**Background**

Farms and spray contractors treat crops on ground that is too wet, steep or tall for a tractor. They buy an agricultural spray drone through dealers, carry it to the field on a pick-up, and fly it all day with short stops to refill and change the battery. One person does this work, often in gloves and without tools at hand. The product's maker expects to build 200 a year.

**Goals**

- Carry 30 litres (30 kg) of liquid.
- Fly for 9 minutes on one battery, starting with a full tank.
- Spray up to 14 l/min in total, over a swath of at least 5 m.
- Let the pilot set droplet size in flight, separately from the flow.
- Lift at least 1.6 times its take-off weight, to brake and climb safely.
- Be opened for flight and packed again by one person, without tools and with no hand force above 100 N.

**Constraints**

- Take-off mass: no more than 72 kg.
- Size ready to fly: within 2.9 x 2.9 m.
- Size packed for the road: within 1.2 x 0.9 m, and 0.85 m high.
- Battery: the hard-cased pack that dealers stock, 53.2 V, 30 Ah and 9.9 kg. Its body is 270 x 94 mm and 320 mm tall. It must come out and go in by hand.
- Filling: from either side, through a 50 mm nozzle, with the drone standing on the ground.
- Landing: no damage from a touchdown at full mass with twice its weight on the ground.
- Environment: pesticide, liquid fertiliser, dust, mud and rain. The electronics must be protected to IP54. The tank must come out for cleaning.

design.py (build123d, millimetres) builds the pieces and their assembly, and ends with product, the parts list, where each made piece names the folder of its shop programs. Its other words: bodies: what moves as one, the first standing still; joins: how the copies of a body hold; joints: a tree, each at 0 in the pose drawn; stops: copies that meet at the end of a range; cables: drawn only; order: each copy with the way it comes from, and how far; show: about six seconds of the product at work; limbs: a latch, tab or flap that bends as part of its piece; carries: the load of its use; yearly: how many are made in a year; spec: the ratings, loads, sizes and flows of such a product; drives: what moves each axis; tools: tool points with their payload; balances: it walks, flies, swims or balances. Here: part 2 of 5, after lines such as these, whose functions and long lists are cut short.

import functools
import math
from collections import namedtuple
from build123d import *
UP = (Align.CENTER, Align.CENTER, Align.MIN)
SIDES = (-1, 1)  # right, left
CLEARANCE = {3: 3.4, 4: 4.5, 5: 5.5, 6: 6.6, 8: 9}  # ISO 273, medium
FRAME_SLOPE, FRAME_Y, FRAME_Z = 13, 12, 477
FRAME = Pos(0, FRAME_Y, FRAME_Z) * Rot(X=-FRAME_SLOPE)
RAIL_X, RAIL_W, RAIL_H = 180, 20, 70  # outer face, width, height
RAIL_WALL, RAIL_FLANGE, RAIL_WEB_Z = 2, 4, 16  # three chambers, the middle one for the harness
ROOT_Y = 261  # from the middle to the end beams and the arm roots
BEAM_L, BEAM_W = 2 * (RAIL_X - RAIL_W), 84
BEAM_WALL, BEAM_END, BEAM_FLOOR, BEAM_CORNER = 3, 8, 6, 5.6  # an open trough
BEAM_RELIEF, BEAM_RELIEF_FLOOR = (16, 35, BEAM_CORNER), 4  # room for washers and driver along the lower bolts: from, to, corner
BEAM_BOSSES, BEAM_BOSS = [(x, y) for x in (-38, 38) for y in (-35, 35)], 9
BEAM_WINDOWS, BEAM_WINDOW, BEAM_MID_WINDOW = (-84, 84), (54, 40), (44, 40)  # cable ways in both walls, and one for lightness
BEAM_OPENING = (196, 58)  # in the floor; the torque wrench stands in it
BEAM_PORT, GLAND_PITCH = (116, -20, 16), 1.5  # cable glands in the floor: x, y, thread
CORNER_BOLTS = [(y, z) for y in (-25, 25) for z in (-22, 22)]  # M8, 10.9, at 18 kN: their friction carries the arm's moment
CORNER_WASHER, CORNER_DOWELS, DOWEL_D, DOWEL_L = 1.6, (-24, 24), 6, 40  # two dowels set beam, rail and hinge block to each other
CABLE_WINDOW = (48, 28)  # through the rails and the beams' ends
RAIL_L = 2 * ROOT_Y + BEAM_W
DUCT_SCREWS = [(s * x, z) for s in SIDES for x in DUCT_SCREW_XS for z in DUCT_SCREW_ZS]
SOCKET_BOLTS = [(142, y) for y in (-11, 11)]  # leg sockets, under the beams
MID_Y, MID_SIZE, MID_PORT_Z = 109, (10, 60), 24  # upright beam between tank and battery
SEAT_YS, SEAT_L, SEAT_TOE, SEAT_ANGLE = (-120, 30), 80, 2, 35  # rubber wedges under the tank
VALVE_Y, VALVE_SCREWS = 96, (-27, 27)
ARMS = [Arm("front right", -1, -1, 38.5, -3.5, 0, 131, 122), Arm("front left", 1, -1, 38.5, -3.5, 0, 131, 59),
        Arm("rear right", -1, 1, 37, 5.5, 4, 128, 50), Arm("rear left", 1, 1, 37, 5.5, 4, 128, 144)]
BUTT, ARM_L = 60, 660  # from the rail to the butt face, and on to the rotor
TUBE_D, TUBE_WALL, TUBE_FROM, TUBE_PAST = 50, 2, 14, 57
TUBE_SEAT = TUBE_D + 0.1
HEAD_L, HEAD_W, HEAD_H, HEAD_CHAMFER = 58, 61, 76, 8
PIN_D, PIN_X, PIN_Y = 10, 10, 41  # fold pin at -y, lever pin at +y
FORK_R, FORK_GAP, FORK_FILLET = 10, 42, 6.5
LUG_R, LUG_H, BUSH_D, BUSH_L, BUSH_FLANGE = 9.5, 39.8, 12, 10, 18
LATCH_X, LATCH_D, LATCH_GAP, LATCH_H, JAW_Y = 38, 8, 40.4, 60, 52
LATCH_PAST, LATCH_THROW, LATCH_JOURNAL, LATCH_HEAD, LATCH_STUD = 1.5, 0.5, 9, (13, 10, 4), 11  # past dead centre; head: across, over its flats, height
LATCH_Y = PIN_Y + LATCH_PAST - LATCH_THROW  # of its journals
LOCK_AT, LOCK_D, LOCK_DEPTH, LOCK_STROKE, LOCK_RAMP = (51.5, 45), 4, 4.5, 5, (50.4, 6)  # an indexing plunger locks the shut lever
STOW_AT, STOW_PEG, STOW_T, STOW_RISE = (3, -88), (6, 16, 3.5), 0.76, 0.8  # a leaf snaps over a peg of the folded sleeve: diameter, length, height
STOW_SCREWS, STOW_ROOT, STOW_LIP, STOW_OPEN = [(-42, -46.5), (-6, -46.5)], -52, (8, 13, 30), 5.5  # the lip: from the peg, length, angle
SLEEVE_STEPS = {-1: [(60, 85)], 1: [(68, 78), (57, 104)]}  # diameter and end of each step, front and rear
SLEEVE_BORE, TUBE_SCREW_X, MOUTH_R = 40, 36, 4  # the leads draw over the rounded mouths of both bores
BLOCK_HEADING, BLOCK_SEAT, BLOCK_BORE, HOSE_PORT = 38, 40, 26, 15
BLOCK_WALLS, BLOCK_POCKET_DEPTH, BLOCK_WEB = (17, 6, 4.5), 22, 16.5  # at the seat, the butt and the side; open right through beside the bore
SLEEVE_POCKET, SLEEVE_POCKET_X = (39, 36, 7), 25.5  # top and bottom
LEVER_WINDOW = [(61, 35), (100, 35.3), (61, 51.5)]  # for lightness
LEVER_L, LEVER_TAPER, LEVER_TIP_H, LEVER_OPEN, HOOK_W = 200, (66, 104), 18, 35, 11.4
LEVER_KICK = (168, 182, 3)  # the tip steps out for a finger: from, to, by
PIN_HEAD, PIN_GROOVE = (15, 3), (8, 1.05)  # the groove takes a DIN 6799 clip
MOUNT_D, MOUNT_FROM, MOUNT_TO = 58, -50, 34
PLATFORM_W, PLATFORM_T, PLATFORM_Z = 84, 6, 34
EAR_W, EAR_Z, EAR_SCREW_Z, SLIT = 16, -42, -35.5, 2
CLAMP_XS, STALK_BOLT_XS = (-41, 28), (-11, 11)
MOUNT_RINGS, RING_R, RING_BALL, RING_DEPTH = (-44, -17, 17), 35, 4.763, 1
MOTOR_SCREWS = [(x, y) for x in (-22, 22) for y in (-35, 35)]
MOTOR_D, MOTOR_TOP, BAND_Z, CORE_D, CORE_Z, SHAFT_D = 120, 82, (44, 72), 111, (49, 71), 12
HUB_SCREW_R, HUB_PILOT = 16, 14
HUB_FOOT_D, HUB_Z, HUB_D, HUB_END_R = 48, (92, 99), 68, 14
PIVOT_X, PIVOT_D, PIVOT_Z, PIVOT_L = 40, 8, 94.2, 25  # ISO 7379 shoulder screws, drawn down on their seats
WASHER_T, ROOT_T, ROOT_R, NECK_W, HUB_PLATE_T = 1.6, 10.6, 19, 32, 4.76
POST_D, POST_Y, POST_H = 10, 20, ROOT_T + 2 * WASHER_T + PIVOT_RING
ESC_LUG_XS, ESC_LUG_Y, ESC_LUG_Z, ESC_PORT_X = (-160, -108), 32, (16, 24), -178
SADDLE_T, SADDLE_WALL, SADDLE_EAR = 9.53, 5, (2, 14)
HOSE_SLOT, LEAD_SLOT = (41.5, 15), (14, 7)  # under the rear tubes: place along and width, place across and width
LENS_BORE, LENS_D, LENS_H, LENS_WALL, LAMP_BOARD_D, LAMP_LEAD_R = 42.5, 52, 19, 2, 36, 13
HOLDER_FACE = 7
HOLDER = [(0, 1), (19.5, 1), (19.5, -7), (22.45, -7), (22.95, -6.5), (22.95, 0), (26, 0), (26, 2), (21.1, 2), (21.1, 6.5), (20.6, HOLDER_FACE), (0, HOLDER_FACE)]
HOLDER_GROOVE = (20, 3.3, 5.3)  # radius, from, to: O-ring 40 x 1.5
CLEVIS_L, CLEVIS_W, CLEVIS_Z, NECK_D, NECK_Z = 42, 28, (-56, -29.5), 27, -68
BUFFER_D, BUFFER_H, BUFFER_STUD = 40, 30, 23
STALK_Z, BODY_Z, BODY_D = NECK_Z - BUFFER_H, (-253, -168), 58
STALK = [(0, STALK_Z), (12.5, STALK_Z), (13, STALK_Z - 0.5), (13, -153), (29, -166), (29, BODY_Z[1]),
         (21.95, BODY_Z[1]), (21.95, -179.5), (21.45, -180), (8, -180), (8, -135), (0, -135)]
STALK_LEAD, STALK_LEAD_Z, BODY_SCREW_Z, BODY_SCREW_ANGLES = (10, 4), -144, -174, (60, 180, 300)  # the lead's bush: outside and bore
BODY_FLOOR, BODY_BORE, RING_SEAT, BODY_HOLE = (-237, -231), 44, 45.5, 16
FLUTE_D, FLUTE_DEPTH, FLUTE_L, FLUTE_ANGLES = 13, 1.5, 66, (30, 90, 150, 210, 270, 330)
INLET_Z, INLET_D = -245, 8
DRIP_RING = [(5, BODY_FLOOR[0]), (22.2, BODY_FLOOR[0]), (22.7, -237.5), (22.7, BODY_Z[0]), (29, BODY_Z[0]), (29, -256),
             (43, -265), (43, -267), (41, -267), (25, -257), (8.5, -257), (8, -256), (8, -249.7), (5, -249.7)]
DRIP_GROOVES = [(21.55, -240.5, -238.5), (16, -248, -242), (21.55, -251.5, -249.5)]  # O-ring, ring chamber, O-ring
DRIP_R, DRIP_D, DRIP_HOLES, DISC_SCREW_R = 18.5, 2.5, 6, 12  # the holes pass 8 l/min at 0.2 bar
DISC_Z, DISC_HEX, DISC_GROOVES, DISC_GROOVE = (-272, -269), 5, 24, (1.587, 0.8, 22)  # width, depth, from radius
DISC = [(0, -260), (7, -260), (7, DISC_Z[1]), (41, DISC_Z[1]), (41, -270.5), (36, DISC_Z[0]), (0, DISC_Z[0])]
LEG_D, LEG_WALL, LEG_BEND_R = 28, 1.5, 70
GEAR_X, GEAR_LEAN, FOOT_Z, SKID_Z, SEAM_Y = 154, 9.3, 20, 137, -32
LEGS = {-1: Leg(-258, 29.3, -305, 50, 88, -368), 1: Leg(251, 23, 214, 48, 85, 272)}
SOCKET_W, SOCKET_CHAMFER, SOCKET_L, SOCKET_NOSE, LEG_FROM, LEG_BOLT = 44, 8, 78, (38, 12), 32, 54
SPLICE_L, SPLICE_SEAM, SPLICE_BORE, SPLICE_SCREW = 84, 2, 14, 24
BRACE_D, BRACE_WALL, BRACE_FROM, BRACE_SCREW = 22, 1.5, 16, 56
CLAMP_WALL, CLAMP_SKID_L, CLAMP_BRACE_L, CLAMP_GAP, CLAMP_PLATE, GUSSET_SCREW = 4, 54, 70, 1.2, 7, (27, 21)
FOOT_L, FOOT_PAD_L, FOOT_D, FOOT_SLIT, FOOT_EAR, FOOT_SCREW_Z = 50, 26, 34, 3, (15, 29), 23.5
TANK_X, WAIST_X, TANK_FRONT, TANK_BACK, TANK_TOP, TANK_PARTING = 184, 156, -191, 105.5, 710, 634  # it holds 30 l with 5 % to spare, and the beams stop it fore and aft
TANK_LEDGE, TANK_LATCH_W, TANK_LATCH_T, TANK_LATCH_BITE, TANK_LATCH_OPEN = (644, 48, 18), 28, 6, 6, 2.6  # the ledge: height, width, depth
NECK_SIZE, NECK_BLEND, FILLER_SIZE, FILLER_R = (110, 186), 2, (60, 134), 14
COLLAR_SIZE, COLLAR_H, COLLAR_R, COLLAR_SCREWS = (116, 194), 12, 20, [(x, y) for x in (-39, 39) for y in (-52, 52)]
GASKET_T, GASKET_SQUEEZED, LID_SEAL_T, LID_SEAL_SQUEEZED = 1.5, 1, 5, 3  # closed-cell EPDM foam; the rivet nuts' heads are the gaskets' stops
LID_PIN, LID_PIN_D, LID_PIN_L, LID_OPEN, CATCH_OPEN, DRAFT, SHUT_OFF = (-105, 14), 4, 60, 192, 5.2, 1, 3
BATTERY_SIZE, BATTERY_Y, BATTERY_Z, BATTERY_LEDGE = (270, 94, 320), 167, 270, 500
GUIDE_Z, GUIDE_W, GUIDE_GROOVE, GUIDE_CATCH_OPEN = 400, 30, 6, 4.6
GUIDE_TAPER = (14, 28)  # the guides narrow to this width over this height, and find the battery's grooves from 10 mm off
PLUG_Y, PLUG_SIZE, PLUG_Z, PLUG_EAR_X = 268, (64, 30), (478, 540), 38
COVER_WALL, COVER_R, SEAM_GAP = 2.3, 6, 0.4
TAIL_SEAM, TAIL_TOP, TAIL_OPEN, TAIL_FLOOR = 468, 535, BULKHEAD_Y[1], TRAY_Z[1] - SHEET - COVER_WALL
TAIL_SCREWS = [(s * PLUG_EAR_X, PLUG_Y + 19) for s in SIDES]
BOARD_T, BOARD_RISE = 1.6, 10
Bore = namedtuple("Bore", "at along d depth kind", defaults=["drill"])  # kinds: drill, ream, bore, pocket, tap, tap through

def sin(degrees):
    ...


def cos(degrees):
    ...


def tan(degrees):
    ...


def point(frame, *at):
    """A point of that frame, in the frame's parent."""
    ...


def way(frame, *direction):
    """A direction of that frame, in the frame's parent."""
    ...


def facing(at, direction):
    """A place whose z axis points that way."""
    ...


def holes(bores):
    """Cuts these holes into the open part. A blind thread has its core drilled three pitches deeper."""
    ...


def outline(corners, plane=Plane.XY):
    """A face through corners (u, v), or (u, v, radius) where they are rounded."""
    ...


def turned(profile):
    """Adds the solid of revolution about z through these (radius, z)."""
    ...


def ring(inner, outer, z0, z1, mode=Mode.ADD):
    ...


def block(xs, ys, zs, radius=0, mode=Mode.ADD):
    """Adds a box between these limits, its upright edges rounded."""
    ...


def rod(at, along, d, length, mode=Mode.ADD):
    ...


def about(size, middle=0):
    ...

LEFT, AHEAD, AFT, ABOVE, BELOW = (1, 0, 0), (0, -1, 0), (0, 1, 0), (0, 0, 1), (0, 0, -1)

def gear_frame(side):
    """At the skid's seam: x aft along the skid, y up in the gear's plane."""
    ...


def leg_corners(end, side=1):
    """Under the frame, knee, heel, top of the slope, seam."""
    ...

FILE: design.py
def socket_frame(side, end):
    """Where a leg meets the frame: z up the leg, x outward."""
    top, knee = leg_corners(end, side)[:2]
    return Plane(top, x_dir=way(gear_frame(side), 0, 0, side), z_dir=top - knee).location


def socket_seat(side, end):
    """The frame's underside, in the socket's axes."""
    own = socket_frame(side, end).inverse() * FRAME
    return Plane((0, 0, 0), z_dir=way(own, *ABOVE))


def socket_holes(side, end):
    own = socket_frame(side, end).inverse() * FRAME
    seat = [Bore(point(own, side * x, end * ROOT_Y + y, -RAIL_H / 2), way(own, *BELOW), 6, 12, "tap") for x, y in SOCKET_BOLTS]
    return seat + [Bore((0, 0, -SOCKET_L), ABOVE, LEG_D + 0.3, SOCKET_L - LEG_FROM, "pocket"),
                   Bore((SOCKET_W / 2, 0, -LEG_BOLT), (-1, 0, 0), CLEARANCE[5], SOCKET_W / 2),
                   Bore((0, 0, -LEG_BOLT), (-1, 0, 0), 5, SOCKET_W / 2, "tap through")]


def make_leg_socket(side, end):
    with BuildPart() as socket:
        with BuildSketch(Plane.XY.offset(SOCKET_NOSE[1] - SOCKET_L)) as section:
            Rectangle(SOCKET_W, SOCKET_W)
            chamfer(section.vertices(), SOCKET_CHAMFER)
        extrude(amount=2 * SOCKET_L)
        rod((0, 0, -SOCKET_L), ABOVE, *SOCKET_NOSE)
        split(bisect_by=socket_seat(side, end), keep=Keep.BOTTOM)
        holes(socket_holes(side, end))
    return socket.part


def make_front_right_leg_socket():
    return make_leg_socket(-1, -1)


def make_front_left_leg_socket():
    return make_leg_socket(1, -1)


def make_rear_right_leg_socket():
    return make_leg_socket(-1, 1)


def make_rear_left_leg_socket():
    return make_leg_socket(1, 1)


def splice_holes():
    return [Bore((LEG_D / 2, 0, z), (-1, 0, 0), 5, LEG_D / 2, "tap through") for z in (-SPLICE_SCREW, SPLICE_SCREW)]


SPLICE_R = LEG_D / 2 - LEG_WALL - 0.15
SPLICE_HALF = [(SPLICE_R - 1, SPLICE_L / 2), (SPLICE_R, SPLICE_L / 2 - 1), (SPLICE_R, SPLICE_SEAM / 2), (LEG_D / 2, SPLICE_SEAM / 2)]


def make_skid_splice():
    with BuildPart() as splice:
        turned([(SPLICE_BORE / 2, SPLICE_L / 2), *SPLICE_HALF, *[(r, -z) for r, z in SPLICE_HALF[::-1]], (SPLICE_BORE / 2, -SPLICE_L / 2)])
        holes(splice_holes())
    return splice.part


def clamp_frame(side, end):
    """Where a brace meets the skid: x along the brace, the skid in the xy plane. Also the skid's direction in these axes."""
    heel, top = leg_corners(end, side)[2:4]
    at, inward = heel + (top - heel) * ((LEGS[end].brace_z - FOOT_Z) / (SKID_Z - FOOT_Z)), Vector(-side, 0, 0)
    frame = Plane(at, x_dir=inward, z_dir=inward.cross(top - heel)).location
    return frame, way(frame.inverse(), *(top - heel))


def brace_length(end):
    return round(2 * (clamp_frame(1, end)[0].position.X - BRACE_FROM))


def brace_holes(end):
    x = clamp_frame(1, end)[0].position.X - BRACE_SCREW
    return [Bore((s * x, 0, BRACE_D / 2), BELOW, CLEARANCE[4], BRACE_D) for s in SIDES]


def make_brace(end):
    with BuildPart() as brace:
        with BuildSketch(Plane.YZ):
            Circle(BRACE_D / 2)
            Circle(BRACE_D / 2 - BRACE_WALL, mode=Mode.SUBTRACT)
        extrude(amount=brace_length(end) / 2, both=True)
        holes(brace_holes(end))
    return brace.part


def make_front_brace():
    return make_brace(-1)


def make_rear_brace():
    return make_brace(1)


CLAMP_SCREWS = [(GUSSET_SCREW[0], -GUSSET_SCREW[1], CLAMP_PLATE), (*GUSSET_SCREW, CLAMP_PLATE), (BRACE_SCREW, 0, 16.5)]
NUT_TRAP = (7.3, 3)  # across flats and depth, for an M4 nut


def make_clamp_half(end, half):
    """half 1 takes the screws' heads, half -1 traps the nuts."""
    skid, reach = clamp_frame(1, end)[1], CLAMP_SKID_L / 2
    with BuildPart() as clamp:
        rod(skid * -reach, skid, LEG_D + 2 * CLAMP_WALL, CLAMP_SKID_L)
        rod((0, 0, 0), LEFT, BRACE_D + 2 * CLAMP_WALL, CLAMP_BRACE_L)
        gusset = [(8, -reach + 3), (33, -reach - 2, 6), (58, -11), (58, 11), (33, reach + 2, 6), (8, reach - 3)]
        extrude(outline(gusset), CLAMP_PLATE, both=True)
        rod((BRACE_SCREW, 0, -CLAMP_SCREWS[2][2]), ABOVE, 13, 2 * CLAMP_SCREWS[2][2])
        rod(skid * -CLAMP_SKID_L, skid, LEG_D, 2 * CLAMP_SKID_L, Mode.SUBTRACT)
        rod((0, 0, 0), LEFT, BRACE_D, 2 * CLAMP_BRACE_L, Mode.SUBTRACT)
        holes([Bore((x, y, z), BELOW, CLEARANCE[4], 2 * z) for x, y, z in CLAMP_SCREWS])
        for x, y, z in CLAMP_SCREWS:
            with BuildSketch(Plane((x, y, -z))):
                RegularPolygon(NUT_TRAP[0] / 2, 6, major_radius=False)
            extrude(amount=NUT_TRAP[1], mode=Mode.SUBTRACT)
        split(bisect_by=Plane.XY.offset(half * CLAMP_GAP / 2), keep=Keep.TOP if half > 0 else Keep.BOTTOM)
    return clamp.part


def make_front_brace_clamp_head_half():
    return make_clamp_half(-1, 1)


def make_front_brace_clamp_nut_half():
    return make_clamp_half(-1, -1)


def make_rear_brace_clamp_head_half():
    return make_clamp_half(1, 1)


def make_rear_brace_clamp_nut_half():
    return make_clamp_half(1, -1)


def make_foot_sleeve():
    half = [(LEG_D / 2, FOOT_L / 2), (FOOT_D / 2 - 0.5, FOOT_L / 2), (FOOT_D / 2, FOOT_PAD_L / 2 + 2), (FOOT_Z - 0.3, FOOT_PAD_L / 2 - 2)]
    with BuildPart() as foot:
        turned([*half, (FOOT_Z, 0), *[(r, -z) for r, z in half[::-1]]])
        ear = [(LEG_D / 2 + 1, -11), (FOOT_EAR[1], -9, 7), (FOOT_EAR[1], 9, 7), (LEG_D / 2 + 1, 11)]
        extrude(outline(ear, Plane.YZ), FOOT_EAR[0] / 2, both=True)
        block(about(FOOT_SLIT), (0, 2 * FOOT_Z), about(2 * FOOT_L), mode=Mode.SUBTRACT)
        holes([Bore((FOOT_Z, FOOT_SCREW_Z, 0), (-1, 0, 0), CLEARANCE[4], 2 * FOOT_Z)])
    return foot.part


# ---------------------------------------------------------------- Frame
def rail_screws(y):
    """Two screws through a rail, one above the other: their places in the product's y and z."""
    middle = FRAME_Z - (y - FRAME_Y) * tan(FRAME_SLOPE)
    return [(y, middle + z) for z in (-MID_PORT_Z, MID_PORT_Z)]


def rail_section():
    """The outline, and the three chambers."""
    x, z, web = RAIL_W / 2 - RAIL_WALL, RAIL_H / 2 - RAIL_FLANGE, RAIL_WALL / 2
    box = lambda w, z0, z1, r: [(-w, z0, r), (w, z0, r), (w, z1, r), (-w, z1, r)]
    return box(RAIL_W / 2, -RAIL_H / 2, RAIL_H / 2, 1.5), [box(x, -z, -RAIL_WEB_Z - web, 1), box(x, web - RAIL_WEB_Z, RAIL_WEB_Z - web, 1), box(x, RAIL_WEB_Z + web, z, 1)]


def rail_holes(side):
    """The screws of the middle beam and the guides bear on the inner wall; their heads pass the outer one."""
    face, inward = side * RAIL_W / 2, (-side, 0, 0)
    inner = [point(FRAME.inverse(), face, y, z) for y, z in rail_screws(MID_Y) + rail_screws(BATTERY_Y)]
    return [*[Bore((face, end * ROOT_Y + y, z), inward, CLEARANCE[8], RAIL_W) for end in SIDES for y, z in CORNER_BOLTS],
            *[Bore((face, end * ROOT_Y, z), inward, DOWEL_D + 0.03, RAIL_W, "ream") for end in SIDES for z in CORNER_DOWELS],
            *[Bore(at, inward, d, depth) for at in inner for d, depth in ((10.5, RAIL_WALL + 1), (CLEARANCE[5], RAIL_W))],
            *[Bore((0, VALVE_Y + y, -RAIL_H / 2), ABOVE, 4, RAIL_FLANGE, "tap through") for y in VALVE_SCREWS]]


def make_side_rail(side):
    outside, chambers = rail_section()
    with BuildPart() as rail:
        extrude(outline(outside, Plane.XZ), RAIL_L / 2, both=True)
        for chamber in chambers:
            extrude(outline(chamber, Plane.XZ), RAIL_L / 2, both=True, mode=Mode.SUBTRACT)
        with BuildSketch(Plane.YZ):
            with Locations((-ROOT_Y, 0), (ROOT_Y, 0)):
                RectangleRounded(*CABLE_WINDOW, 8)
        extrude(amount=RAIL_W, both=True, mode=Mode.SUBTRACT)
        holes(rail_holes(side))
    return rail.part


def make_right_rail():
    return make_side_rail(-1)


def make_left_rail():
    return make_side_rail(1)


def in_boss(x):
    return x in [boss for boss, _ in BEAM_BOSSES]


def beam_holes():
    top, floor = RAIL_H / 2, -RAIL_H / 2
    return [*[Bore((s * BEAM_L / 2, y, z), (-s, 0, 0), CLEARANCE[8], BEAM_END) for s in SIDES for y, z in CORNER_BOLTS],
            *[Bore((x, y, top), BELOW, 4, 10, "tap") for x, y in BEAM_BOSSES],
            *[Bore((s * BEAM_L / 2, 0, z), (-s, 0, 0), DOWEL_D - 0.03, BEAM_END, "ream") for s in SIDES for z in CORNER_DOWELS],
            *[Bore((x, BEAM_W / 2, z), AHEAD, *((4, BEAM_WALL + BEAM_BOSS, "tap through") if in_boss(x) else (CLINCH_HOLE, BEAM_WALL))) for x, z in DUCT_SCREWS],
            *[Bore((s * x, y, floor), ABOVE, CLEARANCE[6], BEAM_FLOOR) for s in SIDES for x, y in SOCKET_BOLTS]]


def gland_holes():
    return [Bore((s * BEAM_PORT[0], BEAM_PORT[1], -RAIL_H / 2), ABOVE, BEAM_PORT[2], BEAM_FLOOR, "tap through") for s in SIDES]


BEAM_RELIEFS = [((i * (BEAM_OPENING[0] / 2 - 14), i * (BEAM_L / 2 - BEAM_END)), (j * BEAM_RELIEF[0], j * BEAM_RELIEF[1])) for i in SIDES for j in SIDES]


def make_end_beam():
    x, y = BEAM_L / 2 - BEAM_END, BEAM_W / 2 - BEAM_WALL
    wall = [(x, y, BEAM_CORNER)]
    for boss in sorted({b[0] for b in BEAM_BOSSES}, reverse=True):
        wall += [(boss + 5 + BEAM_BOSS, y, BEAM_CORNER), (boss + 5, y - BEAM_BOSS, 4), (boss - 5, y - BEAM_BOSS, 4), (boss - 5 - BEAM_BOSS, y, BEAM_CORNER)]
    wall.append((-x, y, BEAM_CORNER))
    with BuildPart() as beam:
        Box(BEAM_L, BEAM_W, RAIL_H)
        extrude(outline(wall + [(-u, -v, r) for u, v, r in wall], Plane.XY.offset(BEAM_FLOOR - RAIL_H / 2)), RAIL_H, mode=Mode.SUBTRACT)
        with BuildSketch(Plane.YZ):
            RectangleRounded(*CABLE_WINDOW, 8)
        extrude(amount=BEAM_L, both=True, mode=Mode.SUBTRACT)
        with BuildSketch(Plane.XZ):
            with Locations(*[(u, 0) for u in BEAM_WINDOWS]):
                RectangleRounded(*BEAM_WINDOW, 8)
            RectangleRounded(*BEAM_MID_WINDOW, 8)
        extrude(amount=BEAM_W, both=True, mode=Mode.SUBTRACT)
        block(*map(about, BEAM_OPENING), (-RAIL_H, 0), 8, Mode.SUBTRACT)
        for xs, ys in BEAM_RELIEFS:
            block(xs, ys, (BEAM_RELIEF_FLOOR - RAIL_H / 2, BEAM_FLOOR - RAIL_H / 2), BEAM_RELIEF[2], Mode.SUBTRACT)
        holes(beam_holes() + gland_holes())
    return beam.part


def mid_section():
    w, h = MID_SIZE[0] / 2, MID_SIZE[1] / 2
    box = lambda u, v, r: [(-u, -v, r), (u, -v, r), (u, v, r), (-u, v, r)]
    return box(w, h, 1.5), box(w - 1.8, MID_PORT_Z - 5.5, 2)


def mid_holes():
    return [*[Bore((s * BEAM_L / 2, 0, z), (-s, 0, 0), 5, 12, "tap") for s in SIDES for z in (-MID_PORT_Z, MID_PORT_Z)],
            *[Bore((0, -MID_SIZE[0] / 2, z), AFT, 5, MID_SIZE[0], "tap through") for z in (-MID_PORT_Z, MID_PORT_Z)]]  # for the tank's latch


def make_middle_beam():
    outside, chamber = mid_section()
    with BuildPart() as beam:
        extrude(outline(outside, Plane.YZ), BEAM_L / 2, both=True)
        extrude(outline(chamber, Plane.YZ), BEAM_L / 2, both=True, mode=Mode.SUBTRACT)
        holes(mid_holes())
    return beam.part


SEAT_SECTION = [(0, 0), (RAIL_W - 2, 0), (RAIL_W - 2, SEAT_TOE + (RAIL_W - 2) * tan(SEAT_ANGLE)), (0, SEAT_TOE)]


def make_tank_seat():
    with BuildPart() as seat:
        extrude(outline(SEAT_SECTION, Plane.XZ), SEAT_L / 2, both=True)
    return seat.part


BATTERY_BELT, HOOK_ANGLE = (300, 60), 12  # the battery's shoulder: width and height. Both latches are undercut, so that a pull draws them in
GUIDE_CATCH_X, GUIDE_CATCH_T, GUIDE_BARB, GUIDE_TAB, GUIDE_ROOT_R = BATTERY_BELT[0] / 2 + 2.5, 3, 6, 30, 2.9
GUIDE_BARB_Z = BATTERY_LEDGE + BATTERY_BELT[1] + 0.5  # over the shoulder's edge


def guide_holes():
    return [Bore((RAIL_X - RAIL_W, 0, z), (-1, 0, 0), 6, 13) for _, z in rail_screws(BATTERY_Y)]  # M5 inserts


def make_guide(locking):
    """It runs in the battery's groove and bears its shoulder. The left one's finger snaps over that, and lets go only when a thumb pushes its tab out, with about 6 N."""
    tip, back, catch, (top_w, taper) = BATTERY_SIZE[0] / 2 + 0.5 - GUIDE_GROOVE, RAIL_X - RAIL_W, GUIDE_CATCH_X, GUIDE_TAPER
    low, high = (z for _, z in rail_screws(BATTERY_Y))
    under, outer, top = lambda x: GUIDE_BARB_Z + (x - BATTERY_BELT[0] / 2) * tan(HOOK_ANGLE), catch + GUIDE_CATCH_T, GUIDE_BARB_Z + GUIDE_TAB
    finger = [(outer, BATTERY_LEDGE - 2, 8), (outer, top, 1), (catch, top, 1), (catch, GUIDE_BARB_Z + 17, 8), (catch - GUIDE_BARB, GUIDE_BARB_Z + 3),
              (catch - GUIDE_BARB, under(catch - GUIDE_BARB)), (catch, under(catch) + 0.5, GUIDE_ROOT_R), (catch, BATTERY_LEDGE, GUIDE_ROOT_R)]
    profile = [(tip, GUIDE_Z, 3), (back, GUIDE_Z), (back, BATTERY_LEDGE - 16), *(finger if locking else [(catch, BATTERY_LEDGE, 2)]), (tip + GUIDE_GROOVE, BATTERY_LEDGE), (tip, BATTERY_LEDGE - 12)]
    window = [(x, z, 6) for x, z in ((tip + 5, low + 8), (back - 5, low + 8), (back - 5, high - 8), (tip + 5, high - 8))]
    flank = [(GUIDE_W / 2, BATTERY_LEDGE - taper), (GUIDE_W / 2, BATTERY_LEDGE), (top_w / 2, BATTERY_LEDGE)]
    with BuildPart() as guide:
        extrude(outline(profile, Plane.XZ), GUIDE_W / 2, both=True)
        extrude(outline(window, Plane.XZ), GUIDE_W, both=True, mode=Mode.SUBTRACT)
        for s in SIDES:
            extrude(outline([(s * y, z) for y, z in flank], Plane.YZ), tip + GUIDE_GROOVE, mode=Mode.SUBTRACT)
        holes(guide_holes())
    return guide.part


def make_right_battery_guide():
    return make_guide(False)


def make_left_battery_guide():
    return make_guide(True)


MID_Z = rail_screws(MID_Y)[0][1] + MID_PORT_Z
TANK_LATCH_FOOT, TANK_LATCH_ROOT, TANK_LATCH_Y = MID_Y - MID_SIZE[0] / 2, MID_Z + MID_SIZE[1] / 2 + 1, TANK_BACK + 1.5


def tank_latch_holes():
    return [Bore((0, TANK_LATCH_FOOT - TANK_LATCH_T, MID_Z + z), AFT, CLEARANCE[5], TANK_LATCH_T) for z in (-MID_PORT_Z, MID_PORT_Z)]


def make_tank_latch():
    """It stands on the middle beam and snaps over the ledge in the tank's back; a finger draws its tab aft with about 5 N."""
    t, foot, root, y, tip = TANK_LATCH_T, TANK_LATCH_FOOT, TANK_LATCH_ROOT, TANK_LATCH_Y, TANK_BACK - TANK_LATCH_BITE
    under, top = lambda u: TANK_LEDGE[0] + 1.5 + (u - TANK_BACK) * tan(HOOK_ANGLE), TANK_LEDGE[0] + 50
    profile = [(foot - t, MID_Z - MID_SIZE[1] / 2 - 2), (foot, MID_Z - MID_SIZE[1] / 2 - 2), (foot, root, 8), (y + t, root + 24, 20), (y + t, top, 2), (y, top, 2), (y, under(y) + 22, 8),
               (tip, under(tip) + 4), (tip, under(tip)), (y + 1, under(y + 1) + 0.3, GUIDE_ROOT_R), (y, under(y) - 12, 20), (y, root + 27, 20), (foot - t, root + 3, 14)]
    with BuildPart() as latch:
        extrude(outline(profile, Plane.YZ), TANK_LATCH_W / 2, both=True)
        holes(tank_latch_holes())
    return latch.part


POST_T, POST_FOOT, PLUG_SEAT = 9.53, 4, 520
POST_BASE = Pos(0, 0, POST_T / 2) * Plane.YZ.location.inverse()  # from the product's y and z to the flat


def socket_post_holes():
    foot = POST_BASE * FRAME * Pos(0, ROOT_Y, RAIL_H / 2)
    return [*[Bore(point(foot, 0, y, 0), way(foot, *ABOVE), CLEARANCE[4], POST_FOOT) for _, y in BEAM_BOSSES[:2]],
            *[Bore((y, z, POST_T / 2), AHEAD, 4, 9, "tap") for y, z in ((PLUG_Y, PLUG_SEAT), (TAIL_SCREWS[0][1], TAIL_TOP - COVER_WALL))]]


def make_socket_post():
    """Two stand on the rear beam, and carry the battery socket and the tail cover."""
    foot = lambda y, z, *r: (*tuple(point(FRAME, 0, ROOT_Y + y, RAIL_H / 2 + z))[1:], *r)
    screw, top, w = TAIL_SCREWS[0][1], TAIL_TOP - COVER_WALL, BEAM_W / 2
    corners = [foot(-w, 0), foot(-18, 0), (PLUG_Y + 8, PLUG_SEAT - 22, 4), foot(18, 0), foot(w, 0), foot(w, POST_FOOT), foot(29, POST_FOOT, 1.5),
               (screw + 6, top, 1.5), (screw - 6, top, 1.5), (screw - 6, PLUG_SEAT, 1.5), (PLUG_Y - 7, PLUG_SEAT, 1.5), foot(-29, POST_FOOT, 1.5), foot(-w, POST_FOOT)]
    with BuildPart() as post:
        extrude(outline(corners), POST_T)
        holes(socket_post_holes())
    return post.part


# ---------------------------------------------------------------- Folding joints
def hand(arm):
    """1 where the latch lies on the arm's +y side."""
    return arm.side * arm.end


def arm_frame(arm):
    """On the butt face, x out along the tube."""
    azimuth = 90 - arm.side * (90 - arm.end * arm.heading)
    return Pos(point(FRAME, arm.side * RAIL_X, arm.end * ROOT_Y, 0)) * Rot(Z=azimuth) * Rot(Y=-arm.rise) * Pos(BUTT, 0, 0)


def hinge_frame(arm):
    """The rear hinges are rolled, so that those arms fold down under the front ones."""
    return arm_frame(arm) * Rot(X=hand(arm) * arm.roll)


def stop_flat(turn):
    """The direction in which a lug's flat faces, if it meets the fork's root after that turn."""
    return 135 + math.degrees(math.acos(LUG_R / math.hypot(PIN_X, FORK_R))) - turn


def block_seat(arm):
    """The rail's outer face, in the hinge's axes; its normal points into the rail."""
    return Plane((-BUTT, 0, 0), z_dir=way(hinge_frame(arm).inverse(), -arm.side, 0, 0))


def block_axes(arm):
    """In plan: along the rail toward the middle, and out from the rail."""
    h = hand(arm)
    return Vector(-sin(BLOCK_HEADING), -h * cos(BLOCK_HEADING)), Vector(cos(BLOCK_HEADING), -h * sin(BLOCK_HEADING))


def hose_port(arm):
    along, out = block_axes(arm)
    return Bore(Vector(-BUTT, 0) + along * BLOCK_SEAT + out * 22, -along, HOSE_PORT, 54)


def block_holes(arm):
    own = hinge_frame(arm).inverse() * FRAME
    return [*[Bore(point(own, arm.side * RAIL_X, arm.end * ROOT_Y + y, z), way(own, arm.side, 0, 0), 8, 17.5 if y * arm.end > 0 else 21, "tap") for y, z in CORNER_BOLTS],
            *[Bore(point(own, arm.side * RAIL_X, arm.end * ROOT_Y, z), way(own, arm.side, 0, 0), DOWEL_D + 0.03, 13.5, "ream") for z in CORNER_DOWELS],
            *[Bore((x, hand(arm) * y, HEAD_H / 2), BELOW, 4, 10, "tap") for x, y in STOW_SCREWS],
            *[Bore((PIN_X, s * PIN_Y, HEAD_H / 2), BELOW, PIN_D, HEAD_H, "ream") for s in SIDES],
            Bore((0, 0, 0), (-1, 0, 0), BLOCK_BORE, BUTT + 14, "pocket"),
            *[hose_port(arm)] * (arm.end > 0)]


def block_pockets(arm):
    """In plan: the pocket in the top and the bottom, and the part of it that goes right through. A boss in its side takes a screw of the stow catch."""
    (seat, butt, side), (boss, boss_y), r = BLOCK_WALLS, STOW_SCREWS[0], FORK_FILLET
    slant = lambda y: (seat + y * sin(BLOCK_HEADING)) / cos(BLOCK_HEADING) - BUTT
    low, high = side - PIN_Y - FORK_R, ((BUTT - butt) * cos(BLOCK_HEADING) - seat) / sin(BLOCK_HEADING)
    toe = (side - BLOCK_SEAT) * cos(BLOCK_HEADING) - seat * sin(BLOCK_HEADING)  # the side wall goes on along the block's slanted toe
    wall = [(slant(toe), toe, r), (boss - 12, low, r), (boss - 4, boss_y + 4.5, r), (boss + 4, boss_y + 4.5, r), (boss + 12, low, r), (-butt - 12, low, r), (-butt, low + 8, r)]
    return [[(x, hand(arm) * y, r) for x, y, r in corners] for corners in (wall + [(-butt, high, r)], wall + [(-butt, -BLOCK_WEB, r), (slant(-BLOCK_WEB), -BLOCK_WEB, r)])]


def rounded_mouth(d):
    """What is turned off the mouth of that bore in the butt face."""
    with BuildSketch() as section:
        Rectangle(MOUTH_R, MOUTH_R + 1, align=Align.MIN)
        with Locations((MOUTH_R, MOUTH_R + 1)):
            Circle(MOUTH_R, mode=Mode.SUBTRACT)
    return Pos(0, d / 2 - 1) * section.sketch


def make_hinge_block(arm):
    (along, out), h, root = block_axes(arm), hand(arm), Vector(-BUTT, 0)
    inner, outer = PIN_Y - FORK_R, PIN_Y + FORK_R
    toe, heel, cheek = root + along * BLOCK_SEAT, root - along * BLOCK_SEAT, Vector(-4, h * outer)
    boss, block_mouth = toe + out * ((outer - abs(toe.Y)) / sin(BLOCK_HEADING)), Rot(Y=180) * rounded_mouth(BLOCK_BORE)
    plan = [tuple(toe - out * 10)[:2], (boss.X, boss.Y, 2), (PIN_X, -h * outer), (PIN_X, -h * inner), (0, -h * inner, FORK_FILLET),
            (0, h * inner, FORK_FILLET), (PIN_X, h * inner), (PIN_X, h * outer), (cheek.X, cheek.Y, 6), tuple(heel + (heel - cheek) * 0.6)[:2]]
    with BuildPart() as hinge:
        extrude(outline(plan), HEAD_H / 2, both=True)
        with Locations((PIN_X, -PIN_Y), (PIN_X, PIN_Y)):
            Cylinder(FORK_R, HEAD_H)
        block((0, 3 * FORK_R), about(3 * PIN_Y), about(FORK_GAP), mode=Mode.SUBTRACT)
        split(bisect_by=block_seat(arm), keep=Keep.BOTTOM)
        pocket, window = block_pockets(arm)
        for z in (-HEAD_H / 2, HEAD_H / 2 - BLOCK_POCKET_DEPTH):
            extrude(outline(pocket, Plane.XY.offset(z)), BLOCK_POCKET_DEPTH, mode=Mode.SUBTRACT)
        extrude(outline(window), HEAD_H, both=True, mode=Mode.SUBTRACT)
        holes(block_holes(arm))
        revolve(block_mouth, Axis.X, mode=Mode.SUBTRACT)
    return hinge.part


def make_front_right_hinge_block():
    return make_hinge_block(ARMS[0])


def make_front_left_hinge_block():
    return make_hinge_block(ARMS[1])


def make_rear_right_hinge_block():
    return make_hinge_block(ARMS[2])


def make_rear_left_hinge_block():
    return make_hinge_block(ARMS[3])


TUBE_SCREW_Z = HEAD_H / 2 - SLEEVE_POCKET[2]


def stow_peg(end):
    """Where the peg stands on the sleeve, so that it lies under the catch's hole when the arm is folded."""
    pivot = Pos(PIN_X, -PIN_Y)
    return tuple(point(pivot * Rot(Z=next(a.fold for a in ARMS if a.end == end)) * pivot.inverse(), *STOW_AT))[:2]

def sleeve_holes(end):
    length, jaw, (peg, peg_l, peg_h) = SLEEVE_STEPS[end][-1][1], (LATCH_H - LATCH_GAP) / 2, STOW_PEG
    return [Bore((length, 0, 0), (-1, 0, 0), TUBE_SEAT, length - TUBE_FROM, "bore"), Bore((0, 0, 0), LEFT, SLEEVE_BORE, TUBE_FROM, "pocket"),
            Bore((PIN_X, -PIN_Y, LUG_H / 2), BELOW, BUSH_D, LUG_H, "ream"), Bore((LATCH_X, LATCH_Y, LATCH_H / 2), BELOW, LATCH_JOURNAL, LATCH_H, "ream"),
            *[Bore((*LOCK_AT, s * LATCH_H / 2), (0, 0, -s), 8, jaw, "tap through") for s in SIDES],
            *[Bore((*stow_peg(end), s * HEAD_H / 2), (0, 0, -s), peg - 0.03, peg_l - peg_h + 0.5, "ream") for s in SIDES],
            *[Bore((TUBE_SCREW_X, 0, s * TUBE_SCREW_Z), (0, 0, -s), 5, 8, "tap through") for s in SIDES]]


def make_arm_sleeve(end):
    """Turned over, it serves the other side's arm."""
    flank, w = -stop_flat(next(a.fold for a in ARMS if a.end == end)), HEAD_W / 2
    tangent = (PIN_X + LUG_R * cos(flank), -PIN_Y + LUG_R * sin(flank))
    foot, mouth = tangent[0] + (-w - tangent[1]) / tan(flank + 90), rounded_mouth(SLEEVE_BORE)
    with BuildPart() as sleeve:
        extrude(outline([(0, 5 - w), (5, -w), (HEAD_L, -w), (HEAD_L, w), (5, w), (0, w - 5)]), HEAD_H / 2, both=True)
        with BuildSketch(Plane.YZ) as section:
            Rectangle(HEAD_W, HEAD_H)
            chamfer(section.vertices(), HEAD_CHAMFER)
        extrude(amount=HEAD_L, mode=Mode.INTERSECT)
        for d, to in SLEEVE_STEPS[end]:
            with BuildSketch(Plane.YZ.offset(HEAD_L)):
                Circle(d / 2)
                Rectangle(HEAD_W, HEAD_H, mode=Mode.INTERSECT)
            extrude(amount=to - HEAD_L)
        lug = [(0, 5 - w), (PIN_X - LUG_R, -PIN_Y), (PIN_X, -PIN_Y), tangent, (foot, -w, FORK_FILLET), (foot + 8, -w), (foot + 8, 5 - w)]
        extrude(outline(lug), LUG_H / 2, both=True)
        with Locations((PIN_X, -PIN_Y)):
            Cylinder(LUG_R, LUG_H)
        jaw = [(14, w - 2), (14, w), (23, w, FORK_FILLET), (30, JAW_Y, 7), (HEAD_L, JAW_Y, 5), (HEAD_L, w - 2)]
        for z in (-LATCH_H / 2, LATCH_GAP / 2):
            extrude(outline(jaw, Plane.XY.offset(z)), (LATCH_H - LATCH_GAP) / 2)
        for s in SIDES:
            block(about(SLEEVE_POCKET[0], SLEEVE_POCKET_X), about(SLEEVE_POCKET[1]), (s * TUBE_SCREW_Z, s * HEAD_H), FORK_FILLET, Mode.SUBTRACT)
        holes(sleeve_holes(end))
        revolve(mouth, Axis.X, mode=Mode.SUBTRACT)
    return sleeve.part


def make_front_arm_sleeve():
    return make_arm_sleeve(-1)


def make_rear_arm_sleeve():
    return make_arm_sleeve(1)


def lever_holes():
    return [Bore((PIN_X, PIN_Y, LUG_H / 2), BELOW, BUSH_D, LUG_H, "ream"), *[Bore((*LOCK_AT, s * LUG_H / 2), (0, 0, -s), LOCK_D + 0.5, LOCK_DEPTH + 1.5) for s in SIDES]]


def make_latch_lever():
    """Its flat hook draws the latch pin home by 1.7 and goes on 3 degrees past dead centre, so the arm's load holds it shut. A cone lifts the plunger as it closes."""
    flank, (wide, slim), (kick_from, kick_to, kick), reach = stop_flat(LEVER_OPEN), LEVER_TAPER, LEVER_KICK, LATCH_X - PIN_X + (LATCH_D - HOOK_W) / 2
    tangent = Vector(PIN_X + LUG_R * cos(flank), PIN_Y + LUG_R * sin(flank))
    heel = tangent + Vector(sin(flank), -cos(flank)) * 13
    plan = [(PIN_X, PIN_Y), (tangent.X, tangent.Y), (heel.X, heel.Y, 2), (56, heel.Y, 20), (slim, 39, 30), (kick_from, 35.5, 10), (kick_to, 35 + kick, 10), (LEVER_L, 35 + kick, 2.5),
            (LEVER_L, 29 + kick, 2.5), (kick_to, 29 + kick, 10), (kick_from, 29, 10), (slim + 4, 31.2), (HEAD_L - 2, HEAD_W / 2), (PIN_X, PIN_Y - LUG_R)]
    half = [(0, LUG_H / 2), (wide, LUG_H / 2, 12), (slim, LEVER_TIP_H / 2 + 1, 12), (LEVER_L, LEVER_TIP_H / 2)]
    with BuildPart() as lever:
        extrude(outline(plan), LUG_H / 2, both=True)
        with Locations((PIN_X, PIN_Y)):
            Cylinder(LUG_R, LUG_H)
        with BuildSketch():
            SlotArc(Edge.make_circle(reach, Plane((PIN_X, PIN_Y)), -40, 0), HOOK_W)
            with Locations((PIN_X + reach, PIN_Y + LATCH_PAST / 2)):
                SlotCenterToCenter(LATCH_PAST, HOOK_W, rotation=90)
        extrude(amount=LUG_H, both=True, mode=Mode.SUBTRACT)
        block((LATCH_X - LATCH_D / 2, LATCH_X + LATCH_D / 2), (0, PIN_Y), about(2 * LUG_H), mode=Mode.SUBTRACT)
        extrude(outline(half + [(c[0], -c[1], *c[2:]) for c in half[::-1]], Plane.XZ), 2 * PIN_Y, both=True, mode=Mode.INTERSECT)
        extrude(outline([(x, y, 4.1) for x, y in LEVER_WINDOW]), LUG_H, both=True, mode=Mode.SUBTRACT)
        holes(lever_holes())
        ramp_x, ramp = LOCK_RAMP
        with Locations(*[facing((ramp_x, HEAD_W / 2, s * LUG_H / 2), (0, 0, -s)) for s in SIDES]):
            Cone(ramp, 0, ramp, align=UP, mode=Mode.SUBTRACT)
    return lever.part


LATCH_R, LATCH_JAW, LATCH_END = (LATCH_JOURNAL - 0.04) / 2, (LATCH_H - LATCH_GAP) / 2, -LATCH_H - LATCH_STUD
LATCH_PIN = [(0, LATCH_HEAD[2]), (LATCH_HEAD[0] / 2 - 0.6, LATCH_HEAD[2]), (LATCH_HEAD[0] / 2, LATCH_HEAD[2] - 0.6), (LATCH_HEAD[0] / 2, 0), (LATCH_R, 0),
             (LATCH_R, 1 - LATCH_H), (LATCH_R - 0.5, 0.5 - LATCH_H), (3, 0.5 - LATCH_H), (3, LATCH_END + 0.7), (2.3, LATCH_END), (0, LATCH_END)]
LATCH_RELIEF, LATCH_CAM = (2.3, -1.5 - LATCH_H, 0.5 - LATCH_H), (LATCH_JAW - LATCH_H, -LATCH_JAW)


def make_latch_pin():
    with BuildPart() as pin:
        turned(LATCH_PIN)
        ring(LATCH_RELIEF[0], LATCH_JOURNAL, *LATCH_RELIEF[1:], Mode.SUBTRACT)
        with BuildSketch(Plane.XY.offset(LATCH_CAM[0])):
            Circle(LATCH_JOURNAL)
            with Locations((0, LATCH_THROW)):
                Circle(LATCH_D / 2, mode=Mode.SUBTRACT)
        extrude(amount=LATCH_GAP, mode=Mode.SUBTRACT)
        for s in SIDES:
            block((s * LATCH_HEAD[1] / 2, s * LATCH_HEAD[0]), about(2 * LATCH_HEAD[0]), (1, LATCH_HEAD[2]), mode=Mode.SUBTRACT)
    return pin.part


STOW_Z, STOW_BEND_R = HEAD_H / 2 + STOW_RISE + STOW_T, 4 * STOW_T
STOW_KNEE = STOW_AT[0] + STOW_LIP[0]
STOW_LINE = [(STOW_SCREWS[0][0] - 5, STOW_Z), (STOW_KNEE, STOW_Z), (STOW_KNEE + STOW_LIP[1] * cos(STOW_LIP[2]), STOW_Z + STOW_LIP[1] * sin(STOW_LIP[2]))]


def make_stow_catch(h):
    """The peg runs in under its lip and snaps into its hole; a thumb lifts the lip with about 45 N to free the arm. It bears 40 N at the motor."""
    (x, y), ((first, top), (last, _)), end = STOW_AT, STOW_SCREWS, STOW_LINE[-1][0] + 2
    plan = [(first - 5, top + 5, 3), (last + 5, top + 5, 3), (last + 5, y + 20, 6), (STOW_KNEE - 3, y + 10, 3), (end, y + 10), (end, y - 10), (x - 9, y - 10, 8), (first - 5, STOW_ROOT, 3)]
    with BuildPart() as catch:
        extrude(bent(STOW_LINE, Plane.XZ, STOW_T, STOW_BEND_R), 2 * y, both=True)
        extrude(outline([(c[0], h * c[1], *c[2:]) for c in plan]), HEAD_H, mode=Mode.INTERSECT)
        holes([Bore((u, h * v, STOW_Z), BELOW, d, STOW_T) for (u, v), d in ((STOW_AT, STOW_PEG[0] + 0.6), *((spot, 4.2) for spot in STOW_SCREWS))])
    return catch.part


def make_right_hand_stow_catch():
    return make_stow_catch(1)


def make_left_hand_stow_catch():
    return make_stow_catch(-1)


PIN_R, PIN_CLIP_Z, PIN_END = (PIN_D - 0.04) / 2, -HEAD_H - 0.2, -HEAD_H - 4.5
PIN = [(0, PIN_HEAD[1]), (PIN_HEAD[0] / 2 - 0.8, PIN_HEAD[1]), (PIN_HEAD[0] / 2, PIN_HEAD[1] - 0.8), (PIN_HEAD[0] / 2, 0), (PIN_R, 0),
       (PIN_R, PIN_END + 1), (PIN_R - 1, PIN_END), (0, PIN_END)]


def make_hinge_pin():
    with BuildPart() as pin:
        turned(PIN)
        ring(PIN_GROOVE[0] / 2, PIN_D, PIN_CLIP_Z - PIN_GROOVE[1], PIN_CLIP_Z, Mode.SUBTRACT)
    return pin.part


def make_arm_tube(arm):
    """Roll-wrapped carbon, bought cut and drilled; about the rotor axis."""
    r, roll = TUBE_D / 2, Rot(X=hand(arm) * arm.roll)
    with BuildPart() as tube:
        with BuildSketch(Plane.YZ.offset(TUBE_FROM - ARM_L)):
            Circle(r)
            Circle(r - TUBE_WALL, mode=Mode.SUBTRACT)
        extrude(amount=ARM_L - TUBE_FROM + TUBE_PAST)
        holes([Bore((TUBE_SCREW_X - ARM_L, 0, 0), way(roll, 0, 0, s), 5.1, TUBE_D) for s in SIDES])
        holes([Bore((0, -TUBE_D, 0), AFT, 4.1, 2 * TUBE_D), Bore((ESC_PORT_X, 0, 0), ABOVE, 24, TUBE_D)])
        if arm.end > 0:
            holes([Bore((HOSE_SLOT[0], 0, 0), BELOW, HOSE_SLOT[1], TUBE_D), Bore((HOSE_SLOT[0], LEAD_SLOT[0], 0), BELOW, LEAD_SLOT[1], TUBE_D)])
    return tube.part


# ---------------------------------------------------------------- Arm tips
def mount_section():
    """The extruded outline, across the tube."""
    under = PLATFORM_Z - PLATFORM_T
    with BuildSketch() as section:
        Circle(MOUNT_D / 2)
        add(outline([(-17, 0), (17, 0), (17, under, 2), (PLATFORM_W / 2, under, 2), (PLATFORM_W / 2, PLATFORM_Z, 1),
                     (-PLATFORM_W / 2, PLATFORM_Z, 1), (-PLATFORM_W / 2, under, 2), (-17, under, 2)]))
        add(outline([(-EAR_W / 2, 0), (-EAR_W / 2, EAR_Z, 2), (EAR_W / 2, EAR_Z, 2), (EAR_W / 2, 0)]))
    return section.sketch


def mount_holes():
    ear = lambda x, y: (x, y, EAR_SCREW_Z)
    return [Bore((MOUNT_TO, 0, 0), (-1, 0, 0), TUBE_SEAT, MOUNT_TO - MOUNT_FROM, "bore"),
            *[Bore((x, y, PLATFORM_Z), BELOW, CLEARANCE[5], PLATFORM_T) for x, y in MOTOR_SCREWS],
            *[Bore((0, s * MOUNT_D / 2, 0), (0, -s, 0), 4, 5, "tap through") for s in SIDES],
            *[Bore(ear(x, EAR_W / 2), AHEAD, CLEARANCE[5], EAR_W) for x in STALK_BOLT_XS],
            *[Bore(ear(x, EAR_W / 2), AHEAD, CLEARANCE[5], EAR_W / 2) for x in CLAMP_XS],
            *[Bore(ear(x, 0), AHEAD, 5, EAR_W / 2, "tap through") for x in CLAMP_XS]]


RING_CENTRE, RING_SWEEP = MOUNT_D / 2 + RING_BALL / 2 - RING_DEPTH - RING_R, 38


def make_motor_mount():
    section = Plane.YZ.offset(MOUNT_FROM) * mount_section()
    with BuildPart() as mount:
        extrude(section, MOUNT_TO - MOUNT_FROM, dir=LEFT)
        holes(mount_holes())
        block(about(200), about(SLIT), (EAR_Z, 0), mode=Mode.SUBTRACT)
        for x in MOUNT_RINGS:
            for s in SIDES:
                start = Plane((x, s * RING_CENTRE, 0), x_dir=(0, s * cos(RING_SWEEP), -s * sin(RING_SWEEP)), z_dir=LEFT)
                add(Solid.make_torus(RING_R, RING_BALL / 2, start, major_angle=2 * RING_SWEEP), mode=Mode.SUBTRACT)
    return mount.part


def lozenge(middle, end, z):
    """A face round the rotor axis and both blade pivots."""
    a = math.degrees(math.acos((middle - end) / PIVOT_X))
    quarter = [(PIVOT_X + end * cos(a), end * sin(a)), (middle * cos(a), middle * sin(a))]
    upper = quarter + [(-x, y) for x, y in quarter[::-1]]
    with BuildSketch(Plane.XY.offset(z)) as face:
        Circle(middle)
        Polygon(*upper, *[(-x, -y) for x, y in upper], align=None)
        with Locations((-PIVOT_X, 0), (PIVOT_X, 0)):
            Circle(end)
    return face.sketch


HUB_SCREWS, HUB_SCREW_Z = [(HUB_SCREW_R * cos(a), HUB_SCREW_R * sin(a)) for a in range(0, 360, 90)], MOTOR_TOP + 9
POSTS = [(i * (PIVOT_X - NECK_W / 2 - POST_D / 2), j * POST_Y) for i in SIDES for j in SIDES]  # they carry the plate, and the blades fold against them


def hub_holes():
    top = HUB_Z[1]
    return [Bore((0, 0, top), BELOW, HUB_PILOT, top - MOTOR_TOP, "ream"),
            *[Bore((x, y, top), BELOW, d, depth, kind) for x, y in HUB_SCREWS for d, depth, kind in ((CLEARANCE[5], top - MOTOR_TOP, "drill"), (9.5, top - HUB_SCREW_Z, "pocket"))],
            *[Bore((s * PIVOT_X, 0, top), BELOW, d, depth, kind) for s in SIDES for d, depth, kind in ((6.2, top - HUB_Z[0], "drill"), (PIVOT_D + 0.04, top - PIVOT_Z, "pocket"))],
            *[Bore((x, y, top + POST_H), BELOW, 4, 10, "tap") for x, y in POSTS]]


def make_propeller_hub():
    plate = lozenge(HUB_D / 2, HUB_END_R, HUB_Z[0])
    with BuildPart() as hub:
        extrude(plate, HUB_Z[1] - HUB_Z[0])
        rod((0, 0, MOTOR_TOP), ABOVE, HUB_FOOT_D, HUB_Z[0] - MOTOR_TOP)
        with Locations(*[(x, y, HUB_Z[1]) for x, y in POSTS]):
            Cylinder(POST_D / 2, POST_H, align=UP)
        holes(hub_holes())
    return hub.part


def hub_plate_holes():
    return [Bore((s * PIVOT_X, 0, HUB_PLATE_T), BELOW, PIVOT_D + 0.03, HUB_PLATE_T, "ream") for s in SIDES]


def make_hub_plate():
    face = lozenge(HUB_D / 2, HUB_END_R, 0)
    with BuildPart() as plate:
        extrude(face, HUB_PLATE_T)
        Cylinder(HUB_SCREW_R + 5, 3 * HUB_PLATE_T, mode=Mode.SUBTRACT)
        holes(hub_plate_holes() + [Bore((x, y, 0), ABOVE, CLEARANCE[4], HUB_PLATE_T) for x, y in POSTS])
    return plate.part


def saddle_holes():
    return [Bore((s * ESC_LUG_Y, SADDLE_EAR[1], SADDLE_T / 2), AHEAD, 4, SADDLE_EAR[1] - SADDLE_EAR[0], "tap through") for s in SIDES]


def make_controller_saddle():
    r, (low, top) = TUBE_D / 2, SADDLE_EAR
    with BuildPart() as saddle:
        with BuildSketch():
            Circle(r + SADDLE_WALL - 0.5)
            split(bisect_by=Plane.XZ)
            half = [(r + SADDLE_WALL - 0.5, 0), (r + SADDLE_WALL - 0.5, low), (ESC_LUG_Y + 6, low, 2), (ESC_LUG_Y + 6, top, 2)]
            add(outline(half + [(-c[0], *c[1:]) for c in half[::-1]]))
            Circle(r, mode=Mode.SUBTRACT)
            Rectangle(2 * r, top, align=(Align.CENTER, Align.MIN), mode=Mode.SUBTRACT)
        extrude(amount=SADDLE_T)
        holes(saddle_holes())
    return saddle.part


def holder_holes():
    return [Bore((0, 0, HOLDER_FACE), BELOW, 3, HOLDER_FACE - HOLDER[0][1], "tap through"), Bore((-LAMP_LEAD_R, 0, HOLDER_FACE), BELOW, 7, HOLDER_FACE)]


def make_lamp_holder():
    with BuildPart() as holder:
        turned(HOLDER)
        ring(HOLDER_GROOVE[0], LENS_D, *HOLDER_GROOVE[1:], Mode.SUBTRACT)
        holes(holder_holes())
    return holder.part


LENS_Z, LENS_SEAT, LENS_TAB = 2.2, HOLDER_FACE + BOARD_T, (42, 26, 10)  # and the tab that hangs under it: reach, width, height


def lens_outside():
    top, (reach, width, height) = LENS_Z + LENS_H, LENS_TAB
    with BuildPart() as body:
        turned([(0, LENS_Z), (LENS_D / 2, LENS_Z), (LENS_D / 2 - 0.1, LENS_Z + LENS_WALL), (23.3, LENS_Z + LENS_WALL), (23, top - 1.5, 9), (3.9, top, 0.6),
                (3.6, LENS_SEAT + LENS_WALL), (0, LENS_SEAT + LENS_WALL)])
        extrude(outline([(15, -width / 2), (reach, -width / 2, 6), (reach, width / 2, 6), (15, width / 2)], Plane.XY.offset(LENS_Z)), height, taper=2)
    return body.part


def lens_inside():
    top, (reach, width, height) = LENS_Z + LENS_H - LENS_WALL, LENS_TAB
    w, x = width / 2 - LENS_WALL, reach - LENS_WALL
    with BuildPart() as room:
        extrude(outline([(15, -w), (x, -w, 4), (x, w, 4), (15, w)], Plane.XY.offset(LENS_Z)), height - LENS_WALL, taper=2)
        turned_wall = outline([(0, LENS_Z), (23.2, LENS_Z), (23.5, LENS_Z + height), (0, LENS_Z + height)], Plane.XZ)
        revolve(turned_wall, Axis.Z, mode=Mode.SUBTRACT)
        turned([(0, LENS_Z), (LENS_BORE / 2, LENS_Z), (21, top - 1.4, 7), (5.8, top - 0.1, 0.6), (5.5, LENS_SEAT), (1.7, LENS_SEAT),
                (1.7, LENS_SEAT + LENS_WALL), (0, LENS_SEAT + LENS_WALL)])
    return room.part


def make_lamp_lens():
    outside, inside = lens_outside(), lens_inside()
    with BuildPart() as lens:
        add(outside)
        add(inside, mode=Mode.SUBTRACT)
    return lens.part


def make_lamp_board():
    with BuildPart() as board:
        Cylinder(LAMP_BOARD_D / 2, BOARD_T, align=UP)
        Hole(1.6)
    return board.part


# ---------------------------------------------------------------- Atomizers
def clevis_holes():
    return [Bore((0, 0, NECK_Z), ABOVE, 8, EAR_Z - 0.5 - NECK_Z, "tap through"),
            *[Bore((x, CLEVIS_W / 2, EAR_SCREW_Z), AHEAD, CLEARANCE[5], CLEVIS_W) for x in STALK_BOLT_XS]]


def make_stalk_clevis():
    with BuildPart() as clevis:
        block(about(CLEVIS_L), about(CLEVIS_W), CLEVIS_Z, 3)
        rod((0, 0, NECK_Z), ABOVE, NECK_D, CLEVIS_Z[0] - NECK_Z)
        block(about(2 * CLEVIS_L), about(EAR_W + 0.1), (EAR_Z - 0.5, 0), mode=Mode.SUBTRACT)
        holes(clevis_holes())
    return clevis.part


def radial(r, angle, z, d, depth, kind="drill"):
    return Bore((r * cos(angle), r * sin(angle), z), (-cos(angle), -sin(angle), 0), d, depth, kind)


def stalk_holes():
    return [Bore((0, 0, STALK_Z), BELOW, 8, BUFFER_STUD + 2, "tap"), radial(13, 0, STALK_LEAD_Z, STALK_LEAD[0], 13),
            *[radial(BODY_BORE / 2, a, BODY_SCREW_Z, 3, 7, "tap") for a in BODY_SCREW_ANGLES]]


def make_atomizer_stalk():
    with BuildPart() as stalk:
        turned(STALK)
        holes(stalk_holes())
    return stalk.part


DISC_SCREWS = [(DISC_SCREW_R * cos(a), DISC_SCREW_R * sin(a)) for a in BODY_SCREW_ANGLES]
BODY_INSIDE = [(BODY_BORE / 2 + 0.5, BODY_Z[1]), (BODY_BORE / 2, BODY_Z[1] - 0.5), (BODY_BORE / 2, BODY_FLOOR[1]), (BODY_HOLE / 2, BODY_FLOOR[1]),
               (BODY_HOLE / 2, BODY_FLOOR[0]), (RING_SEAT / 2, BODY_FLOOR[0]), (RING_SEAT / 2, BODY_Z[0] + 1), (RING_SEAT / 2 + 0.5, BODY_Z[0])]
FLUTE_R = BODY_D / 2 + FLUTE_D / 2 - FLUTE_DEPTH


def body_holes():
    return [radial(BODY_D / 2, 0, INLET_Z, INLET_D, 8, "tap through"), *[radial(BODY_D / 2, a, BODY_SCREW_Z, CLEARANCE[3], 8) for a in BODY_SCREW_ANGLES],
            *[Bore((x, y, BODY_FLOOR[0]), ABOVE, CLEARANCE[3], BODY_FLOOR[1] - BODY_FLOOR[0]) for x, y in DISC_SCREWS]]


def make_atomizer_body():
    with BuildPart() as body:
        turned([(BODY_D / 2, BODY_Z[1]), *BODY_INSIDE, (BODY_D / 2, BODY_Z[0])])
        holes([Bore((FLUTE_R * cos(a), FLUTE_R * sin(a), BODY_Z[1]), BELOW, FLUTE_D, FLUTE_L) for a in FLUTE_ANGLES])
        holes(body_holes())
    return body.part


def drip_holes():
    under = DRIP_RING[9][1]
    drips = [Bore((DRIP_R * cos(a), DRIP_R * sin(a), under), ABOVE, DRIP_D, DRIP_GROOVES[1][1] - under + 1) for a in range(30, 360, 360 // DRIP_HOLES)]
    return drips + [Bore((x, y, under), ABOVE, CLEARANCE[3], BODY_FLOOR[0] - under) for x, y in DISC_SCREWS]


def make_drip_ring():
    with BuildPart() as drip:
        turned(DRIP_RING)
        for r, z0, z1 in DRIP_GROOVES:
            ring(r, BODY_D / 2 - 1, z0, z1, Mode.SUBTRACT)
        holes(drip_holes())
    return drip.part


def make_spray_disc():
    width, depth, start = DISC_GROOVE
    with BuildPart() as disc:
        turned(DISC)
        with BuildSketch(Plane.XY.offset(DISC_Z[0])):
            RegularPolygon((DISC_HEX + 0.05) / 2, 6, major_radius=False)
        extrude(amount=20, mode=Mode.SUBTRACT)
        with BuildSketch(Plane.XY.offset(DISC_Z[1])):
            with PolarLocations(start + 12, DISC_GROOVES):
                SlotCenterToCenter(24, width)
        extrude(amount=-depth, mode=Mode.SUBTRACT)
    return disc.part


# ---------------------------------------------------------------- Tank fittings
COLLAR_TOP, COLLAR_SCREW_Z, COLLAR_CUP = GASKET_SQUEEZED + COLLAR_H, 4, 10.4
LID_Z, KNUCKLE_R, KNUCKLE_T, LID_VENT_Y = COLLAR_TOP + GASKET_SQUEEZED, 5, 4, 40
CATCH_Y, CATCH_T, CATCH_W, CATCH_BARB, LID_HOOK = COLLAR_SIZE[1] / 2 + 2.5, 1.5, 30, 1.5, GASKET_SQUEEZED - 0.1
VENT_D, VENT_R, VENT_STEM = 17, 4.5, 2.5  # an umbrella valve under four holes lets air in and no liquid out
STRAINER_RIM = (FILLER_SIZE[0] + 5, FILLER_SIZE[1] + 5, 1.5)


def drafted(size, radius, z0, z1, widens=False, mode=Mode.ADD):
    """A block of that size at z0, which narrows or widens with the draft."""
    spread = (z1 - z0) * tan(DRAFT) * (1 if widens else -1)
    faces = [outline([(i * (size[0] / 2 + more), j * (size[1] / 2 + more), radius + more) for i, j in ((-1, -1), (1, -1), (1, 1), (-1, 1))], Plane.XY.offset(z))
             for z, more in ((z0, 0), (z1, spread))]
    loft(faces, ruled=True, mode=mode)


def tab(profile, x, width, parting, draft=DRAFT):
    """That profile in y and z as a plate, which is widest where the mould parts."""
    half = [(width / 2 - 40 * tan(draft), parting - 40), (width / 2, parting), (width / 2 - 40 * tan(draft), parting + 40)]
    with BuildPart() as plate:
        extrude(outline(profile, Plane.YZ.offset(x)), width, both=True)
        extrude(outline([(x + u, z) for u, z in half] + [(x - u, z) for u, z in half[::-1]], Plane.XZ), 200, both=True, mode=Mode.INTERSECT)
    return plate.part


def hinge_hole(clearance=-0.03):
    """The grooved pin is pressed into the collar's ears and runs in the lid's."""
    return [Bore((s * LID_PIN_L / 2, *LID_PIN), (-s, 0, 0), LID_PIN_D + clearance, 3 * KNUCKLE_T) for s in SIDES]
